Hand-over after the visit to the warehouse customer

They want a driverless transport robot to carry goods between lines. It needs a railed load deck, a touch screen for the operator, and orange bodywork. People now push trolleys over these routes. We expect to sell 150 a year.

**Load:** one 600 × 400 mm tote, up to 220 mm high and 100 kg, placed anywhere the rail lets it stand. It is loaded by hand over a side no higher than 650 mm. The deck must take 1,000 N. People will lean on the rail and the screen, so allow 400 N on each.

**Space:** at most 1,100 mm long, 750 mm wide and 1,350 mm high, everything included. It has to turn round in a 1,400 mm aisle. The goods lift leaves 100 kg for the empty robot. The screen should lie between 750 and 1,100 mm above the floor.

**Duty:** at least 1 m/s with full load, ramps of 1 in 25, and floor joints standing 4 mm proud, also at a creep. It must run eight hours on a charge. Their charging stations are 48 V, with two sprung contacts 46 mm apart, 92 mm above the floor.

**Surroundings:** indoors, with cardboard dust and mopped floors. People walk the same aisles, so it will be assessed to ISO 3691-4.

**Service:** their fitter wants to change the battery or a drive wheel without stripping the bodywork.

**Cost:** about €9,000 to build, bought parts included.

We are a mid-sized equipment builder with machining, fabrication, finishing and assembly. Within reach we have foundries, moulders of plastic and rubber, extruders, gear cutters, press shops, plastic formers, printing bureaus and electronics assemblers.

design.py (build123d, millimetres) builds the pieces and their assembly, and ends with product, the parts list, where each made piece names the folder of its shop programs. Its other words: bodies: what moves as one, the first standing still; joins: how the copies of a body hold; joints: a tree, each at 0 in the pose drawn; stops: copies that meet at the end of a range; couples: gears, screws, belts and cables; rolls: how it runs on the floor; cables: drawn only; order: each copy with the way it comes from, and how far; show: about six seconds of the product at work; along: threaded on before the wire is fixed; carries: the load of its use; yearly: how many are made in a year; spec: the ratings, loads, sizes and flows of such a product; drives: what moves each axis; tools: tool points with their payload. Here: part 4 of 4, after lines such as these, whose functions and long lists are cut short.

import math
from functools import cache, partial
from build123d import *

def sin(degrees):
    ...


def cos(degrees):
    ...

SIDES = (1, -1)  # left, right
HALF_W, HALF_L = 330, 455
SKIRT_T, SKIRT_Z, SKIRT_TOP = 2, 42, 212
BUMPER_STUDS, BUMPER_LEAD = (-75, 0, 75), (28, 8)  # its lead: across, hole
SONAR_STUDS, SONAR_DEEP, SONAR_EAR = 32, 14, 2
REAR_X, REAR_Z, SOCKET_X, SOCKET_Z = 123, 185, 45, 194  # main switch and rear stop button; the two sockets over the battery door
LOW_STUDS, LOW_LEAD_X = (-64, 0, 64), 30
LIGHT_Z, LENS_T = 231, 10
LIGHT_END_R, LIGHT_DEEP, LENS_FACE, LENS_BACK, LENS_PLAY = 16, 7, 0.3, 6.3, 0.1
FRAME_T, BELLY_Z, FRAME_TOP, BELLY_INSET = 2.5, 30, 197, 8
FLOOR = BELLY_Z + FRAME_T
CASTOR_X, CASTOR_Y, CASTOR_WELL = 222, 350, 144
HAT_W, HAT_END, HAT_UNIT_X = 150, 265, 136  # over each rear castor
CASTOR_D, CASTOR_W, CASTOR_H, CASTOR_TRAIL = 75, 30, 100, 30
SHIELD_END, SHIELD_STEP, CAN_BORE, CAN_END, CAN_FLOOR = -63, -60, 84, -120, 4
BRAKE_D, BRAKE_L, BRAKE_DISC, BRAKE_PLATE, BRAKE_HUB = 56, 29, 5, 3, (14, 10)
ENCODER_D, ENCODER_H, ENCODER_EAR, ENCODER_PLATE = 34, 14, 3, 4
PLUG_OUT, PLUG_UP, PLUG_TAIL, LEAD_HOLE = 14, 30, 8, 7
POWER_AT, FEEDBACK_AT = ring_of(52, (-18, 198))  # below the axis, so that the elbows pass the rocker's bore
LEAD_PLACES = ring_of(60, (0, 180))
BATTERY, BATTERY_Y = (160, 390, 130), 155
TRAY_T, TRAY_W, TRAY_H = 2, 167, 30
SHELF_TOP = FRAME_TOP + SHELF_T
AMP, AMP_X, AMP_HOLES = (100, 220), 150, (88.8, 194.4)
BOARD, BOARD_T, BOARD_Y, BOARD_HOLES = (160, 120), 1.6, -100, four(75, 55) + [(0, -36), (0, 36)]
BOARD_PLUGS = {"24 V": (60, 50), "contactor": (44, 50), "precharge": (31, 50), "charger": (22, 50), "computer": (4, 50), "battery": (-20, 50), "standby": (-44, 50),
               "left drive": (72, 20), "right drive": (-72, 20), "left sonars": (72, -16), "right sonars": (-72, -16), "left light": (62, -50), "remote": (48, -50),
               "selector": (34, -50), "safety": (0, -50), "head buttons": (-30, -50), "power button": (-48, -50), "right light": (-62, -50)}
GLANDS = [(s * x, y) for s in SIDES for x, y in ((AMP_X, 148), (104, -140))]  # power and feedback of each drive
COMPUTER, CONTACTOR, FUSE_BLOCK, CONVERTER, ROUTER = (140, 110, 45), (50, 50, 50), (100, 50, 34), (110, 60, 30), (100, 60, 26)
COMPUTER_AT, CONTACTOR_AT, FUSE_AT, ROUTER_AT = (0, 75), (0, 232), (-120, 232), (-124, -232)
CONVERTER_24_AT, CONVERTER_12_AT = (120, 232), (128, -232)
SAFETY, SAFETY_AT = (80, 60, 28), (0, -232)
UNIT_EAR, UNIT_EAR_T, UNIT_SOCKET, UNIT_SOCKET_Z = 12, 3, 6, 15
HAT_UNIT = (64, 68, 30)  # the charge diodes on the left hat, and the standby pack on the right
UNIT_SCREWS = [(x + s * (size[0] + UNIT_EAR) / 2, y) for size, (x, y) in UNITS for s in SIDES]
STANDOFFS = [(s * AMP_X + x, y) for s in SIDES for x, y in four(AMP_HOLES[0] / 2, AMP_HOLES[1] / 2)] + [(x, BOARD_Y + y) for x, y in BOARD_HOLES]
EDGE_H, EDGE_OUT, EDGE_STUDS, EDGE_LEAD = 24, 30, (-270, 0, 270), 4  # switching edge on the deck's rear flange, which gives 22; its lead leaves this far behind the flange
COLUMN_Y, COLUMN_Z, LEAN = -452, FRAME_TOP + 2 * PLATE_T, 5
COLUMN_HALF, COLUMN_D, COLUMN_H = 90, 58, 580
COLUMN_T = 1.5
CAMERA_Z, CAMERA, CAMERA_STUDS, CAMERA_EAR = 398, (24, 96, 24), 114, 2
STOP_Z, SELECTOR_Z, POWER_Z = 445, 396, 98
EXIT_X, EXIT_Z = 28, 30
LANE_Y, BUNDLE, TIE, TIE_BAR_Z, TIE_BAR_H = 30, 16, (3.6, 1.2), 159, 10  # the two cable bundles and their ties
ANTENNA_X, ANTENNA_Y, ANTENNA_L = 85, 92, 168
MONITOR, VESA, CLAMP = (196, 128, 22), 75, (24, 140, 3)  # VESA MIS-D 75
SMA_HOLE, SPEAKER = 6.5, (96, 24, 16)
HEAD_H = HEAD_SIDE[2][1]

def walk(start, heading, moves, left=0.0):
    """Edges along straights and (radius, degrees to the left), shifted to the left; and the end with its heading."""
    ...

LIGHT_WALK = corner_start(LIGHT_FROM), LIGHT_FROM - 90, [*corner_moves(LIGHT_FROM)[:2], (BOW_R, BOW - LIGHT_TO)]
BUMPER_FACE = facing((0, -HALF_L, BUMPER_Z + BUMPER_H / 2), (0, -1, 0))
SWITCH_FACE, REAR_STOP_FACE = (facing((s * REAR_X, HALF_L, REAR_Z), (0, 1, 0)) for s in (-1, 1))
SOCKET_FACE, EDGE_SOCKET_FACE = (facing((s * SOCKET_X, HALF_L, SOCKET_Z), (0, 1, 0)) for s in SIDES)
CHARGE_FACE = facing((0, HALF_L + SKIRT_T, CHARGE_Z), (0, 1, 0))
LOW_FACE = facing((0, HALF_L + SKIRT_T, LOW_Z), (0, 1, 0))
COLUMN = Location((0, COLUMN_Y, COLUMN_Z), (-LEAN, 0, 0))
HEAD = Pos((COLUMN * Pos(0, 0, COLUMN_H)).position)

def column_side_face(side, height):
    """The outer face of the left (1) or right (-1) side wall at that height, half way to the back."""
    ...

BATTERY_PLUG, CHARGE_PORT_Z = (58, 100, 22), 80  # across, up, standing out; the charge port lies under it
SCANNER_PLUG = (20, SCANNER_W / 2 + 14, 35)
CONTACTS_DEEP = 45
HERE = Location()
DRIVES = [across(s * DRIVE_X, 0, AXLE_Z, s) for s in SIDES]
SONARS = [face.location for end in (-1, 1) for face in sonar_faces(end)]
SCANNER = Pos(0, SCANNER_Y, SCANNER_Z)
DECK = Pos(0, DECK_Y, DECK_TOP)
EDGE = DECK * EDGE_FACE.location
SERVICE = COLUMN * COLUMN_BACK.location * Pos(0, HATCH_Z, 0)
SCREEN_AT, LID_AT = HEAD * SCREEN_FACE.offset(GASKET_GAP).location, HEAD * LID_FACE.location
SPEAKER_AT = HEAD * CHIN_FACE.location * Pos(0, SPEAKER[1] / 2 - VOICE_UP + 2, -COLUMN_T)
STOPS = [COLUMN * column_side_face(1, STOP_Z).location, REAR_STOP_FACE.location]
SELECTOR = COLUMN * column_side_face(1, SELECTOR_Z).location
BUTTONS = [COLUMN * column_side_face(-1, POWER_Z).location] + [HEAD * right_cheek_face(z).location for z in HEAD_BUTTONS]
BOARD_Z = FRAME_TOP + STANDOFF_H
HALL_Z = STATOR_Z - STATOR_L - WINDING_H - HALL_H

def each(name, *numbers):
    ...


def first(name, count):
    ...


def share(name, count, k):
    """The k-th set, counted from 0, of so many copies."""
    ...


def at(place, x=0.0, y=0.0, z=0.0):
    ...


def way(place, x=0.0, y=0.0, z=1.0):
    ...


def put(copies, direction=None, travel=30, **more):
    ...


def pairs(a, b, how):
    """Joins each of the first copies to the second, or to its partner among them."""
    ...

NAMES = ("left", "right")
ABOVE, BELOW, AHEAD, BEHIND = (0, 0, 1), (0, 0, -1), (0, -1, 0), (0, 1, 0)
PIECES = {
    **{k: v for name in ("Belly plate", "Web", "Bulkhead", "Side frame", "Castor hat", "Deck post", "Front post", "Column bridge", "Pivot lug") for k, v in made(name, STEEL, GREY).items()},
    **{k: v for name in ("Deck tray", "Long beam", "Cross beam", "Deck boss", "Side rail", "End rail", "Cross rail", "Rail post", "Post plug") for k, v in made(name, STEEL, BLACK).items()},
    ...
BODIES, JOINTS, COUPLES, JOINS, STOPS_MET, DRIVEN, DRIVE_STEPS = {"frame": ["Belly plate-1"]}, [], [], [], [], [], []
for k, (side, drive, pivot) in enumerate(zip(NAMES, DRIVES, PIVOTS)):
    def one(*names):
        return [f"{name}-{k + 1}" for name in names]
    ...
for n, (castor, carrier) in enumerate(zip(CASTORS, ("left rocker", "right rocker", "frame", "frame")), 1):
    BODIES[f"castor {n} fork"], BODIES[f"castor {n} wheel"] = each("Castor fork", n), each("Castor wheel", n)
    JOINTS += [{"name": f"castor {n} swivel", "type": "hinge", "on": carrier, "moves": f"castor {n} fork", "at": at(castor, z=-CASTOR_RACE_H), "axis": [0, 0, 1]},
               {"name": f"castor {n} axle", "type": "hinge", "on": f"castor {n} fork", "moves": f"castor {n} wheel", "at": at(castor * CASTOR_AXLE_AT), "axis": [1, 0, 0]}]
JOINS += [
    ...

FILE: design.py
    *pairs(first("Rail post", 6), first("Side rail", 2) * 3, "weld"), *pairs(first("Post plug", 6), first("Rail post", 6), "weld"),
    # skirt and column: TIG, ground flush where it shows
    *pairs(["Pocket floor-1", "Skirt brow-1", *share("Skirt lug", 2, 0)], "Front skirt-1", "weld"), *pairs(["Pocket floor-1", "Skirt brow-1"], "Pocket roof-1", "weld"),
    *pairs(share("Skirt lug", 2, 1), "Rear skirt-1", "weld"),
    *[join for plate in ("Column front-1", "Column back-1", "Column foot-1", "Tie bar-1") for join in pairs(["Column left side-1", "Column right side-1"], plate, "weld")],
    *[join for plate in ("Head front-1", "Head back-1") for join in pairs(["Head left cheek-1", "Head right cheek-1"], plate, "weld")],
    *pairs(["Column front-1", "Column back-1"], "Column foot-1", "weld"),
    *pairs(["Head front-1", "Head back-1", "Head left cheek-1", "Head right cheek-1"], ["Column front-1", "Column back-1", "Column left side-1", "Column right side-1"], "weld"),
    *pairs(first("Frame nut", 8), ["Belly plate-1"] * 4 + each("Bulkhead", 1, 1, 2, 2), "press"), *pairs(first("Lug nut", 4), first("Skirt lug", 4), "press"),
    *pairs(first("Side nut", 16), ["Side frame-1"] * 8 + ["Side frame-2"] * 8, "press"), *pairs(first("Diode nut", 4), each("Castor hat", 1, 1, 2, 2), "press"),
    *pairs(first("Unit nut", len(UNIT_SCREWS)) + first("Standoff", len(STANDOFFS)), "Electronics plate-1", "press"), *pairs(first("Hatch nut", 8), "Column back-1", "press"),
    *pairs(share("Sonar stud", 8, 0), "Front skirt-1", "press"), *pairs(share("Sonar stud", 8, 1) + first("Door nut", 4), "Rear skirt-1", "press"),
    *pairs(first("Camera stud", 2), "Column front-1", "press"), *pairs(first("Lid nut", 4), "Head back-1", "press"), *pairs(first("Charging stud", 2), "Battery door-1", "press"),
    *pairs(first("Light lens", 2), "Top cover-1", "glue"), *pairs(first("Light strip", 2), first("Light lens", 2), "glue"), ["Speaker-1", "Head front-1", "glue"],
    *pairs(first("Battery pad", 2), first("Battery bracket", 2), "glue"), *pairs(first("Tray liner", 2), "Battery tray-1", "glue"),
    ["Screen gasket-1", "Touch screen-1", "glue"], ["Bumper-1", "Front skirt-1", "glue"], ["Rear bumper-1", "Deck tray-1", "glue"],
    *pairs(first("Cable tie", 2), "Tie bar-1", "tie"), ["Carton-1", "Deck tray-1", "rests"],
    *pairs(first("Stop button head", 2), first("Stop button", 2), "press"), *pairs(first("Charging pad", 2), "Charging block-1", "press"),
]

COLUMN_UP, COLUMN_REAR = way(COLUMN), way(COLUMN, y=1, z=0)


def through_hatch(copies, place, inward):
    """Goes in by the service opening, and then outward onto its place on a side wall."""
    return put(copies, path=[way(place, z=-inward), way(COLUMN, y=90, z=0)])


def skirt_steps(half, name):
    steps = [put(f"{name}-1"), *[put(each("Sonar stud", 2 * n + 1, 2 * n + 2), way(SONARS[n])) for n in range(4 * half, 4 * half + 4)]]
    steps += [put(first("Door nut", 4), AHEAD)] if half else [put("Pocket floor-1", BEHIND, 480), put("Skirt brow-1", ABOVE, 50), put("Pocket roof-1", ABOVE, 50)]
    steps += [put([f"@lug {n}"], AHEAD if half else BEHIND) for n in (2 * half + 1, 2 * half + 2)]
    for n in range(4 * half, 4 * half + 4):
        steps += [put(f"Sonar-{n + 1}", way(SONARS[n], z=-1)), put(share("Sonar nut", 2, n), way(SONARS[n], z=-1))]
    return steps


ORDER = [
    # clinch nuts are pressed into the loose sheets, before these are welded
    *[{"group": f"bulkhead {n}", "steps": [put(f"Bulkhead-{n}"), put(share("Frame nut", 2, n + 1), BELOW)]} for n in (1, 2)],
    *[{"group": f"{side} side frame", "steps": [put(f"Side frame-{k + 1}"), put(share("Side nut", 8, k), (-SIDES[k], 0, 0))]} for k, side in enumerate(NAMES)],
    *[{"group": f"lug {n}", "steps": [put(f"Skirt lug-{n}"), put(f"Lug nut-{n}", ABOVE, 50)]} for n in range(1, 5)],
    *[{"group": f"hat {k + 1}", "steps": [put(f"Castor hat-{k + 1}"), put(share("Diode nut", 2, k), BELOW), put(share("Castor nut", 4, k), ABOVE)]} for k in (0, 1)],
    put("Belly plate-1"), put(share("Frame nut", 4, 0), BELOW), put(first("Web", 2), ABOVE, 50), put("@bulkhead 1", ABOVE, 200), put("@bulkhead 2", ABOVE, 200),
    put("@hat 1", ABOVE, 200), put("@hat 2", ABOVE, 200), put(first("Pivot lug", 4), ABOVE, 200),
    put(first("Front post", 2), ABOVE, 120), put(first("Deck post", 2), ABOVE, 120), put("Column bridge-1", ABOVE, 80),
    *[put(f"@{side} side frame", (s, 0, 0)) for s, side in zip(SIDES, NAMES)],
    *[put([f"Castor {part}-{n}" for part in ("plate", "fork", "wheel")], BELOW, 100) for n in (3, 4)], put(share("Castor screw", 8, 1), BELOW, 110),
    *DRIVE_STEPS,
    *[{"group": f"bracket {n}", "steps": [put(f"Battery bracket-{n}"), put(f"Battery pad-{n}", BELOW, 140)]} for n in (1, 2)],
    {"group": "tray", "steps": [put("Battery tray-1"), *[put(f"Tray liner-{n}", (-s, 0, 0)) for n, s in enumerate(SIDES, 1)]]},
    put("@tray", BEHIND, 540), put("@bracket 1", ABOVE, 250), put(each("Battery screw", 1, 2), ABOVE, 250),
    put("Battery-1", BEHIND, 510), put("@bracket 2", BEHIND, 130), put(each("Battery screw", 3, 4), ABOVE, 250),
    put(["Charge diodes-1", "Standby pack-1"], ABOVE, 180), put(first("Diode screw", 4), ABOVE, 180),
    put(first("Levelling screw", 3), BELOW, 80), put(share("Levelling nut", 3, 0), ABOVE, 80), put(share("Levelling nut", 3, 1), ABOVE),
    {"group": "scanner", "steps": [put("Laser scanner-1"), put("Scanner plate-1", BELOW), put(first("Scanner screw", 4), BELOW)]},
    put("@scanner", path=[[0, 0, 9], [0, -140, 0]]), put(each("Levelling nut", 7, 8), path=[[0, 0, 12], [0, -60, 0]]), put("Levelling nut-9", ABOVE, 180),
    {"group": "electronics", "steps": [
        put("Electronics plate-1"), put(first("Unit nut", len(UNIT_SCREWS)) + first("Standoff", len(STANDOFFS)), BELOW), put(first("Cable gland", 4), BELOW), put(first("Gland nut", 4), ABOVE),
        *[put([f"Servo amplifier-{n}", f"Amplifier heat sink-{n}"], ABOVE) for n in (1, 2)], put("Control board-1", ABOVE, 60), put(first("Board screw", len(STANDOFFS)), ABOVE, 60),
        put([f"{name}-1" for name in ("Computer", "Contactor", "Fuse block", "Router", "Converter 24 V", "Converter 12 V", "Safety controller")], ABOVE, 60),
        put(first("Unit screw", len(UNIT_SCREWS)), ABOVE, 60)]},
    put("@electronics", ABOVE, 90), put(first("Cover pillar", 4), ABOVE, 90),
    {"group": "front skirt", "steps": [*skirt_steps(0, "Front skirt"), put("Bumper-1", AHEAD, 100), put(share("Bumper nut", 3, 0), BEHIND)]},
    {"group": "rear skirt", "steps": [
        *skirt_steps(1, "Rear skirt"), put(["Stop button-2", "Stop button head-2"], BEHIND), put("Stop button contacts-2", AHEAD), put("Bumper socket-1", BEHIND), put("Bumper socket nut-1", AHEAD),
        put(["Main switch-1", "Main switch knob-1"], BEHIND), put("Main switch contacts-1", AHEAD), put("Charge socket-1", BEHIND), put("Charge socket nut-1", AHEAD)]},
    put("@front skirt", AHEAD, 470), put("@rear skirt", BEHIND, 470), put(first("Skirt screw", 4), BELOW),
    {"group": "door", "steps": [put("Battery door-1"), put(first("Charging stud", 2), BEHIND), put(["Charging block-1", *first("Charging pad", 2)], AHEAD), put(first("Charging nut", 2), AHEAD),
                                put("Low bumper-1", BEHIND, 60), put(first("Low bumper nut", 3), AHEAD)]},
    put("@door", BEHIND, 80), put(first("Door screw", 4), BEHIND),
    *[put(copies, (s, 0, 0)) for k, s in enumerate(SIDES) for copies in (f"Side panel-{k + 1}", share("Side screw", 8, k))],
    {"group": "screen", "steps": [put("Touch screen-1"), put("Screen gasket-1", way(SCREEN_AT, z=-1))]},
    {"group": "head", "steps": [put("Head back-1"), put(first("Lid nut", 4), way(LID_AT, z=-1)), put("Head front-1", AHEAD, 120), put("Head left cheek-1", (1, 0, 0)), put("Head right cheek-1", (-1, 0, 0))]},
    {"group": "column", "steps": [
        put("Column foot-1"), put(["Column left side-1", "Column right side-1"], ABOVE), put("Column back-1", BEHIND, 70), put(first("Hatch nut", 8), way(SERVICE, z=-1), 70),
        put("Tie bar-1", AHEAD), put("Column front-1", AHEAD), put("@head", COLUMN_UP, 40),
        put(first("Camera stud", 2), way(SERVICE, z=-1)), put(first("Column grommet", 2), COLUMN_REAR),
        put(["Stop button-1", "Stop button head-1"], way(STOPS[0])), through_hatch("Stop button contacts-1", STOPS[0], 50),
        put(["Mode selector-1", "Mode selector knob-1"], way(SELECTOR)), through_hatch("Mode selector contacts-1", SELECTOR, 50),
        put("Push button-1", way(BUTTONS[0]), 40), put("Push button nut-1", path=[way(BUTTONS[0], z=-60), way(COLUMN, z=40), way(COLUMN, y=90, z=0)]),
        put("Depth camera-1", COLUMN_REAR, 80), put(first("Camera nut", 2), COLUMN_REAR, 80),
        put("Speaker-1", path=[[0, 16, 0], [0, 0, 78], [0, -80, 0]]), put(each("Push button", 2, 3), way(BUTTONS[1]), 40),
        put(each("Push button nut", 2, 3), path=[way(BUTTONS[1], z=-60), [0, 0, 20], [0, 80, 0]]), put(first("Antenna", 2), ABOVE),
        *[put(f"Antenna nut-{n}", path=[[0, 0, -10], [-22 * s, 0, 0], [0, 0, -28], [0, 60, 0]]) for n, s in enumerate(SIDES, 1)],
        put("@screen", way(SCREEN_AT), 40), put(first("Screen clamp", 2), path=[way(SCREEN_AT, z=-24), [0, 90, 0]]), put(first("Screen screw", 4), way(SCREEN_AT, z=-1), 70),
        put(first("Cable tie", 2), in_place="tied"), put("Head lid-1", way(LID_AT)), put(first("Lid screw", 4), way(LID_AT)), put("Service cover-1", COLUMN_REAR, 20), put(first("Hatch screw", 8), COLUMN_REAR)]},
    put("@column", ABOVE, 80), put(first("Column screw", 4), ABOVE, 80),
    {"group": "top cover", "steps": [put("Top cover-1"), put("Light lens-1", (-0.707, -0.707, 0), 50), put("Light lens-2", (0.707, -0.707, 0), 50), put(first("Light strip", 2), path=[[0, 20, 0], [0, 0, -40]])]},
    put("@top cover", path=[[0, 1.5, 14], [0, 100, 0], [0, 0, 60], [0, 850, 0]]), put(first("Cover washer", 4), ABOVE), put(first("Cover screw", 4), ABOVE),
    {"group": "rail", "steps": [put("Side rail-1"), put("Cross rail-1", (-1, 0, 0)), put("End rail-1", AHEAD), put("End rail-2", BEHIND), put("Side rail-2", (-1, 0, 0)), put(first("Rail post", 6), BELOW), put(first("Post plug", 6), BELOW)]},
    {"group": "deck", "steps": [put("Deck tray-1"), put(first("Long beam", 2), BELOW), put(first("Cross beam", 3), BELOW), put(first("Deck boss", 4), BELOW, 40),
                                put("@rail", ABOVE), put(first("Rail screw", 6), BELOW, 40), put("Rear bumper-1", BEHIND), put(share("Bumper nut", 3, 1), AHEAD)]},
    put("@deck", path=[[0, 0, 10], [0, 850, 0]]), put(first("Deck screw", 4), ABOVE, 300), put("Carton-1", ABOVE, 300),
]

# ---------------------------------------------------------------- cables

CABLE_BEND = 3.5  # diameters


def lay(start, steps, end, place=HERE):
    """The corners of a cable's way. Each step sets coordinates: to a number, or without one to the end's."""
    corners = [list(start)]
    for step in steps.split():
        corners.append(corners[-1][:])
        for axis in step.split(","):
            k = "xyz".index(axis[0])
            corners[-1][k] = float(axis[1:]) if axis[1:] else tuple(end)[k]
    return [(place * Pos(*corner)).position for corner in corners]


def mirrored(corners):
    return [Vector(-corner.X, corner.Y, corner.Z) for corner in corners]


def cable(d, colour, corners, body="frame"):
    """Runs straight between its corners, and rounds each of them."""
    ways = [(b - a).normalized() for a, b in zip(corners, corners[1:])]
    points = [(corners[0], ways[0])]
    for corner, before, after in zip(corners[1:], ways, ways[1:]):
        leg = CABLE_BEND * d * math.tan(math.radians(before.get_angle(after) / 2))
        points += [(corner - before * leg, before), (corner + after * leg, after)]
    points += [(corners[-1], ways[-1])]
    points = [point for k, point in enumerate(points) if k == 0 or (point[0] - points[k - 1][0]).length > 0.3]
    return {"d": d, "finish": f"{colour} rubber", "through": [[body, [round(v, 2) for v in point], [round(v, 4) for v in heading]] for point, heading in points]}


def socket(size, spot, base, side, x):
    """On the front (-1) or rear (1) socket row of a boxed unit."""
    return spot[0] + x, spot[1] + side * (size[1] / 2 + UNIT_SOCKET), base + UNIT_SOCKET_Z


def plug(name):
    return BOARD_PLUGS[name][0], BOARD_Y + BOARD_PLUGS[name][1], BOARD_Z + BOARD_T


def amp(side, x, end=1, up=12):
    return side * AMP_X + x, end * AMP[1] / 2, BOARD_Z + BOARD_T + up


def battery(x, z=BATTERY_PLUG[1]):
    return BATTERY_PLUG[0] + x, BATTERY_Y + BATTERY[1] / 2 + BATTERY_PLUG[2], FLOOR + TRAY_T + z


def sonar(n, x):
    return at(SONARS[n - 1], x, 0, -SKIRT_T - SONAR_DEEP)


def down_the_column(corners, side, x, z):
    """From the corners, down a lane in the column and out through a grommet, at (x, z) from its middle."""
    lane = (side * EXIT_X + x, LANE_Y + z, EXIT_Z + z)
    last = (COLUMN.inverse() * Pos(corners[-1])).position
    return corners + lay((*lane[:2], last.Z - 70), "z y72", lane, COLUMN)[last.Z < 150:]


def onward(corners, steps, end):
    return corners + lay(corners[-1], steps, end)[1:]


def spare_loop(start, r, turn, z, end):
    """Points and headings of a lead in a drive. It winds clockwise round brake or encoder, so that the brake cover can be drawn off while it is wired."""
    spots = [(turn[0] + (turn[1] - turn[0]) * k / 8, z[0] + (z[1] - z[0]) * k / 8) for k in range(9)]
    sink = (z[1] - z[0]) / math.radians(turn[0] - turn[1]) / r
    return [*start, *[((r * cos(a), r * sin(a), high), (sin(a), -cos(a), sink)) for a, high in spots], ((*end, CAN_END + PLUG_TAIL), BELOW)]


def from_stator(place):
    return [((*place, z), BELOW) for z in (HALL_Z, SHIELD_END + 1)]


def from_rim(d, angle, z):
    return [((d / 2 * cos(angle), d / 2 * sin(angle), z), (cos(angle - 60), sin(angle - 60), 0))]


fuses, contactor, computer, router, to_24, to_12, safety = (partial(socket, *unit, SHELF_TOP) for unit in (
    (FUSE_BLOCK, FUSE_AT), (CONTACTOR, CONTACTOR_AT), (COMPUTER, COMPUTER_AT), (ROUTER, ROUTER_AT), (CONVERTER, CONVERTER_24_AT), (CONVERTER, CONVERTER_12_AT), (SAFETY, SAFETY_AT)))

diodes, standby = (partial(socket, HAT_UNIT, (s * HAT_UNIT_X, CASTOR_Y), CASTOR_H + FRAME_T) for s in SIDES)
SWITCH_IN, SWITCH_OUT = (at(SWITCH_FACE.location, 0, z, -SKIRT_T - CONTACTS_DEEP) for z in (-13, 11))
SCANNER_SOCKETS = [at(SCANNER, s * SCANNER_PLUG[0], *SCANNER_PLUG[1:]) for s in SIDES]
STRIP_END = walk(*LIGHT_WALK, LENS_BACK + 2.5)[0][-1] @ 0.95 + Vector(0, 0, LIGHT_Z)
SCREEN_SOCKETS = [at(SCREEN_AT, x, -50, -MONITOR[2]) for x in (8, 22)]
CAMERA_SOCKET = (0, COLUMN_T + CAMERA[2] / 2, CAMERA_Z - CAMERA[1] / 2)
STOP_SOCKET, SELECTOR_SOCKET = (at(column_side_face(1, z).location, x, y, -COLUMN_T - deep) for z, x, y, deep in ((STOP_Z, 6, 0, CONTACTS_DEEP), (SELECTOR_Z, 6, -20, 36)))
LANE = 5.5  # the cables lie this far out of a grommet's middle
LEFT_SONARS = [lay(sonar(1, 11), "y-368 z x300 y x", sonar(3, -11)), lay(sonar(3, 11), "x300 z203 x324 y x300 z x", sonar(7, -11)), lay(sonar(7, 11), "x z152 y400 y424,z y", sonar(5, -11))]

# Rails
#   48 V, battery, 40 A peak: battery > main switch > fuse block. 30 A fuse > contactor > both servo amplifiers (6 and 4 mm2, 20 A peak each); 5 A fuses > the two converters.
#       The board's relay and 22 ohm lie across the contactor, and fill the amplifiers' capacitors before it closes. Their cable (2 x 0.75 mm2) carries nothing else, and both its cores start
#       at a 2 A fuse in the fuse block: one on the battery's bar, the other fed in 4 mm2 from the contactor's load side. All returns meet on the fuse block's return bar.
#   Charging: pads and socket > blocking diodes and 20 A fuse > the battery's own charge port. So the pack charges with the main switch off, and no charger feeds anything behind that switch.
#   24 V, converter, 5 A: the standby pack's charger, and the board's power latch, which the power button pulls in; behind it safety controller and scanner, amplifiers' logic, encoders,
#       sonars, lights, contactor coil and brakes (2.1 A while the brakes open, 32 W after).
#   24 V, standby pack, 3 A: selector, while it is held > diode > the rail behind the power latch, for half an hour. It reaches the brakes only through the safety controller's output.
#   12 V, converter, 8 A, started by the power latch: computer, router, screen (39 W). 5 V by USB from the computer: camera. 5 V and 3.3 V are made on the board.
# Drivers and inputs
#   motors: phases from their amplifier, by the power cable. Brakes: safety output and board output > control cable > amplifier's terminal > power cable.
#   encoders and Hall sensors: by the feedback cable straight to the safety controller, which feeds them and loops their signals through to the amplifier.
#   Amplifiers, battery, safety controller and computer: the board's CAN bus.
#   stop buttons, all three bumpers and scanner: two channels each, straight to the safety controller. Reset button, selector, contactor's mirror contact and the charge socket's pilot pins: to it through the board.
#   sonars: the board's RS-485 bus, a chain on each side. Power and go buttons: board inputs. Scanner data, computer and antennas: router. There is no fan.
# Stops, all made by the safety controller
#   It takes each wheel's speed twice, from the encoder and from the Hall sensors, and goes by the higher. If the two differ, or a line is open, it stops as for overspeed.
#   The scanner's field is never off: 0.3 m ahead from standstill to 0.5 m/s, and 1 m up to 1.2 m/s. The front bumper only backs it up, below the scan plane.
#   Scanner: the motors ramp down at 1.2 m/s2, then torque is taken off and the brakes close on standing wheels. The contactor stays shut; the robot goes on 2 s after the field is clear.
#   Stop button, bumper or overspeed: torque off, contactor open, brakes shut, 20 ms for the controller and 20 ms for the brakes, whose coils empty into a 20 V clamp.
#       This latches until the reset button is pressed and let go with the mirror contact closed; after a reset the robot may creep away from a bumper that is still pressed.
#   Reversing is held to 0.15 m/s. From that the laden robot stops in 11 to 14 mm, within the low bumper's 30 and the rear bumper's 22.
#   It turns on the spot only where scanner and sonars find its circle clear, at 30 degrees a second (0.3 m/s at the deck's corners) and 4 A a motor (145 N there).
#   Selector turned, or a plug in the charge socket: torque off, contactor open, brakes shut.
#   Pushing: while the selector is held, the brakes open once both wheels have stood for 1 s. They shut when it is let go, above 0.5 m/s, on a stop button, or when a bumper is newly pressed.
# Grey, violet and yellow cables carry all cores of their circuit. The harness in the base is laced every 150 mm; those ties are left out
CABLES = [
    # 48 V
    cable(5, "red", lay(battery(-10), "y390 z x y", SWITCH_IN)),
    cable(5, "red", lay(SWITCH_OUT, "y392 y372,z204 y340 x,y310 y292 y276,z y", fuses(1, 36))),
    cable(5, "black", lay(battery(2), "y398 z179 y348 x-60 z y300 x,y276 y", fuses(1, 20))),
    cable(5, "red", lay(fuses(-1, 36), "y180 x y", contactor(-1, -12))),
    cable(4, "red", lay(contactor(-1, 12), "y176 x76 x92,z207 x y140 y120,z y", amp(1, -22))),
    cable(4, "red", lay(contactor(-1, 0), "y180 y160,z203 y136 x-92 x-132,y126,z x y", amp(-1, -22, 1, 8))),
    cable(4, "black", lay(fuses(-1, 24), "y184 y168,z207 y140 x-8 x12,z x y", amp(1, -30))),
    cable(4, "black", lay(fuses(-1, -36), "y192 x-148,y176 y152 z251 x z y", amp(-1, -30))),
    cable(5, "grey", lay(fuses(-1, 12), "y168 x y", to_24(-1, -20))),
    cable(5, "grey", lay(fuses(-1, 0), "y156 x y", to_12(1, -36))),
    cable(4, "red", lay(contactor(1, -12), "y281 x-56,z224 x-92 x,z y", fuses(1, -12))),
    cable(5, "grey", lay(fuses(-1, -12), "y180 z249.5 x y z", plug("precharge"))),
    # charging; the door's lead lies in a loop, so that the door can be drawn off and unplugged
    cable(6, "grey", lay(at(CHARGE_FACE.location, 0, 0, -20), "y411 x-50 z160 x z y", diodes(1, -18))),
    cable(5, "grey", lay(at(SOCKET_FACE.location, -4, 0, -20), "y417.5 x92 z x y", diodes(1, 0))),
    cable(6, "grey", lay(battery(0, CHARGE_PORT_Z), "y428 x,z y", diodes(1, 18))),
    cable(3, "grey", lay(at(SOCKET_FACE.location, 5, 0, -20), "y380 z255 y0 x,y-30 y z", plug("charger"))),
    # 24 V and 12 V
    cable(5, "grey", lay(to_24(-1, -36), "y168 z255 y10 x,y-20 y z", plug("24 V"))),
    cable(4, "grey", lay(plug("contactor"), "z250 y281 x,z y", contactor(1, 14))),
    cable(4, "grey", lay(standby(-1, 0), "y296 z255 y270 x,y170 y z", plug("standby"))),
    cable(2.5, "grey", lay(plug("remote"), "z228 y-170 x y-186,z y", to_12(1, -16))),
    cable(4, "grey", lay(to_12(1, -44), "y-176 y-160,z223 y-24 x,y0,z y", computer(-1, 56))),
    cable(4, "grey", lay(to_12(-1, -40), "y-294 x y", router(-1, 36))),
    # buses and sensors
    cable(4, "violet", lay(plug("left drive"), "z251 x y-128 z y", amp(1, -20, -1, 8))),
    cable(4, "violet", lay(plug("right drive"), "z251 x y-128 z y", amp(-1, -20, -1, 8))),
    cable(4, "violet", lay(plug("computer"), "z231 y-20 y0,z y", computer(-1, 4))),
    cable(3, "violet", lay(plug("battery"), "z255 y406 x z y", battery(10))),
    cable(5, "blue", lay(computer(-1, -56), "y-4 y-24,z232 y-80 x,y-140 y-160 y-186,z y", router(1, 12))),
    cable(5, "blue", lay(SCANNER_SOCKETS[1], "y-322 x-57 y-285 z205 y-176 x,z y", router(1, 32))),
    cable(3, "black", lay(plug("left sonars"), "z240 y-156 x92,y-180 y-280 z y-392 x,y-416 y", sonar(1, -11))),
    cable(3, "black", lay(plug("right sonars"), "z240 y-156 x-92,y-180 y-280 z y-392 x,y-416 y", sonar(2, 11))),
    *[cable(3, "black", corners) for link in LEFT_SONARS for corners in (link, mirrored(link))],
    # the lights' leads slacken as the top cover is drawn back, and are then unplugged under its edge
    cable(2.5, "white", lay(STRIP_END, "y-424 y-400,z255 y-304 x y z", plug("right light"))),
    cable(2.5, "white", lay(mirrored([STRIP_END])[0], "y-424 y-400,z255 y-304 x y z", plug("left light"))),
    # to the safety controller
    cable(5, "yellow", lay(plug("safety"), "z237 y-190,z y", safety(1, 0))),
    cable(5, "yellow", lay(SCANNER_SOCKETS[0], "y-286 z y", safety(-1, 20))),
    cable(4, "yellow", lay(at(BUMPER_FACE.location, BUMPER_LEAD[0], 0, -6), "y-440 y-416,z79 y-286 z y", safety(-1, 28))),
    cable(4, "yellow", lay(at(STOPS[1], 0, 10, -SKIRT_T - CONTACTS_DEEP), "y385 x72 y340 y310,z174 y-180 x,y-250 y-286 z y", safety(-1, 6))),
    cable(4, "yellow", lay(at(EDGE_SOCKET_FACE.location, 0, 0, -12), "y330 y300,z174 y-180 x,y-250 y-286 z y", safety(-1, -18))),
    cable(4, "yellow", lay(at(LOW_FACE.location, LOW_LEAD_X, 0, -6), "y432 x-70 z182 y372 y340,z174 y-180 x,y-262 y-286 z y", safety(-1, -28))),  # with a loop and a plug behind the door
    cable(3, "black", lay(at(EDGE, SOCKET_X, -EDGE_H / 2, EDGE_LEAD), "z y", at(EDGE_SOCKET_FACE.location, 0, 0, 14))),
    # column and head
    cable(6, "black", onward(down_the_column(lay(SCREEN_SOCKETS[0], f"y{SCREEN_SOCKETS[0][1] + 22},z{SCREEN_SOCKETS[0][2] - 8}", None) + lay((20, 30, COLUMN_H), "", None, COLUMN), 1, 0, 0), "y-368 y-344,z251 y-116 x,y-96 y-76 y-52,z227 y-32 y-12,z y", computer(-1, 16))),
    cable(4, "grey", onward(down_the_column(lay(SCREEN_SOCKETS[1], f"y{SCREEN_SOCKETS[1][1] + 15},z{SCREEN_SOCKETS[1][2] - 6}", None) + lay((33, 24, COLUMN_H), "", None, COLUMN), 1, LANE, -LANE), "y-364 y-340,z y-300 x y", to_12(-1, -24))),
    cable(4, "black", onward(down_the_column(lay(CAMERA_SOCKET, "z320", None, COLUMN), 1, -LANE, -LANE), "y-364 y-340,z247 y-120 x8,y-96 y-44 z y-20 x,y4 y", computer(-1, -16))),
    cable(4, "yellow", onward(down_the_column(lay(STOP_SOCKET, f"x{EXIT_X - LANE}", None, COLUMN), 1, -LANE, LANE), "y-368 x,y-330 y-282 z y", safety(-1, -8))),
    cable(3, "grey", onward(down_the_column(lay(SELECTOR_SOCKET, "z350", None, COLUMN), 1, LANE, LANE), "y-368 y-348,z255 y-320 x,y-200 y z", plug("selector"))),
    cable(3, "black", onward(down_the_column(lay((ANTENNA_X, ANTENNA_Y, HEAD_H - 9), "z214 x60,y80,z200 x-10,y60,z90 y25,z10", None, HEAD), -1, LANE, -LANE), "y-360 y-336,z y-300 x y", router(-1, 20))),
    cable(3, "black", onward(down_the_column(lay((-ANTENNA_X, ANTENNA_Y, HEAD_H - 9), "z214 x-60,y80,z200 x-26,y56,z90 x-33,y25,z10", None, HEAD), -1, -LANE, -LANE), "y-360 y-336,z y-304 x y", router(-1, 4))),
    cable(3, "black", onward(down_the_column(lay(at(SPEAKER_AT, -EXIT_X, 0, -SPEAKER[2]), f"y{COLUMN_Y + 83}", None), -1, 0, 0), "y-372 y-348,z251 y-328 x,y-312 y0 z y", computer(-1, -36))),
    cable(3, "grey", onward(down_the_column(lay(at(BUTTONS[1], 0, -4, -30), f"x{LANE - EXIT_X}", None), -1, LANE, LANE), "y-336 x,y-316 y z", plug("head buttons"))),
    cable(2.5, "grey", lay(at(BUTTONS[2], 0, 0, -30), "x-58 z x", at(BUTTONS[1], 0, 4, -30))),
    cable(3, "grey", onward(down_the_column(lay(at(column_side_face(-1, POWER_Z).location, 0, 0, -30), "x-40", None, COLUMN), -1, -LANE, LANE), "y-332 x,y-312 y z", plug("power button"))),
]

# phases and brake end in the power connector's keyed insert, Hall sensors and encoder in the feedback connector's
DRIVE_LEADS = [(3.5, "orange", spare_loop(from_stator(LEAD_PLACES[0]), 33.5, (-24, -350), (-77, -97), (POWER_AT[0] + 3, POWER_AT[1] - 1))),
               (2, "orange", spare_loop(from_rim(BRAKE_D, -30, -76), 29.5, (-60, -355), (-77, -101), (POWER_AT[0] - 2, POWER_AT[1] - 1))),
               (2.5, "green", spare_loop(from_stator(LEAD_PLACES[1]), 33.5, (158, -132), (-76, -99), (FEEDBACK_AT[0] - 2, FEEDBACK_AT[1]))),
               (2.5, "green", spare_loop(from_rim(ENCODER_D, 180, -103.4), 22, (128, -137), (-103.4, -103.4), (FEEDBACK_AT[0] + 2, FEEDBACK_AT[1])))]

for s, side, drive in zip(SIDES, NAMES, DRIVES):
    rocker, (power_gland, feedback_gland) = f"{side} rocker", GLANDS[1 - s:3 - s]
    CABLES += [{"d": d, "finish": f"{colour} rubber", "through": [[rocker, at(drive, x, y, z), way(drive, *Vector(heading).normalized())] for (x, y, z), heading in points]}
               for d, colour, points in DRIVE_LEADS]
    # power and feedback: each hangs in a free bow from its connector to its gland
    for d, colour, (x, y), gland, bow, steps, end in ((7, "orange", POWER_AT, power_gland, 149, f"z{amp(s, 0)[2] + 4} y", amp(s, 0)),
                                                      (5, "green", FEEDBACK_AT, feedback_gland, 156, f"z234 x{s * 64},y-178 x,z y", safety(1, s * 28))):
        under = (*gland, bow)
        lead_in = cable(d, colour, [Vector(under) - Vector(0, math.copysign(40, gland[1]), 0), *lay(under, steps, end)])
        lead_in["through"].insert(0, [rocker, at(drive, x, y + PLUG_UP, CAN_END - PLUG_OUT), [0, 0, 1]])
        CABLES += [lead_in]
    CABLES += [cable(5, "green", lay(safety(1, s * 14), f"y-168 x{s * 56},z205 x{s * 96} x,z y", amp(s, 22, -1, 8)))]

product = {
    "name": "Orange railed transport robot",
    "yearly": 150,
    "pieces": PIECES,
    "bodies": BODIES,
    "joins": JOINS,
    "joints": JOINTS,
    "stops": STOPS_MET,
    "couples": COUPLES,
    "drives": DRIVEN,
    "tools": [{"on": "Deck tray-1", "at": at(DECK), "payload_kg": 100}],
    "rolls": {"along": [0, -1, 0], "wheels": [["left wheel", "Tyre-1"], ["right wheel", "Tyre-2"]] + [[f"castor {n} axle", f"Castor wheel-{n}"] for n in range(1, 5)]},
    "cables": CABLES,
    "order": ORDER,
    "carries": [{"on": ["Deck tray-1"], "newtons": 1000}],
    "show": [
        {"light": True, "seconds": 0.4},
        {"move": {"roll": 1500}, "seconds": 2.8},
        {"move": {"roll": 1380, **{f"castor {n} swivel": 180 for n in range(1, 5)}}, "seconds": 1.2},
        {"move": {"roll": 1220}, "seconds": 1.6},
    ],
    # 80 W standing and 60 W more when it runs laden, which it does for two thirds of a shift: 120 W, and 80% of the pack's 1200 Wh in 8 hours
    "spec": {"size": [2 * HALF_W, 979, 1195], "grams": 80000, "volts": 48, "watts": 120, "run_hours": 8,
             "loads": [{"on": "Head front-1", "newtons": 400, "way": [0, 1, 0]}, {"on": "Side rail-1", "newtons": 400, "way": [-1, 0, 0]}]},
}
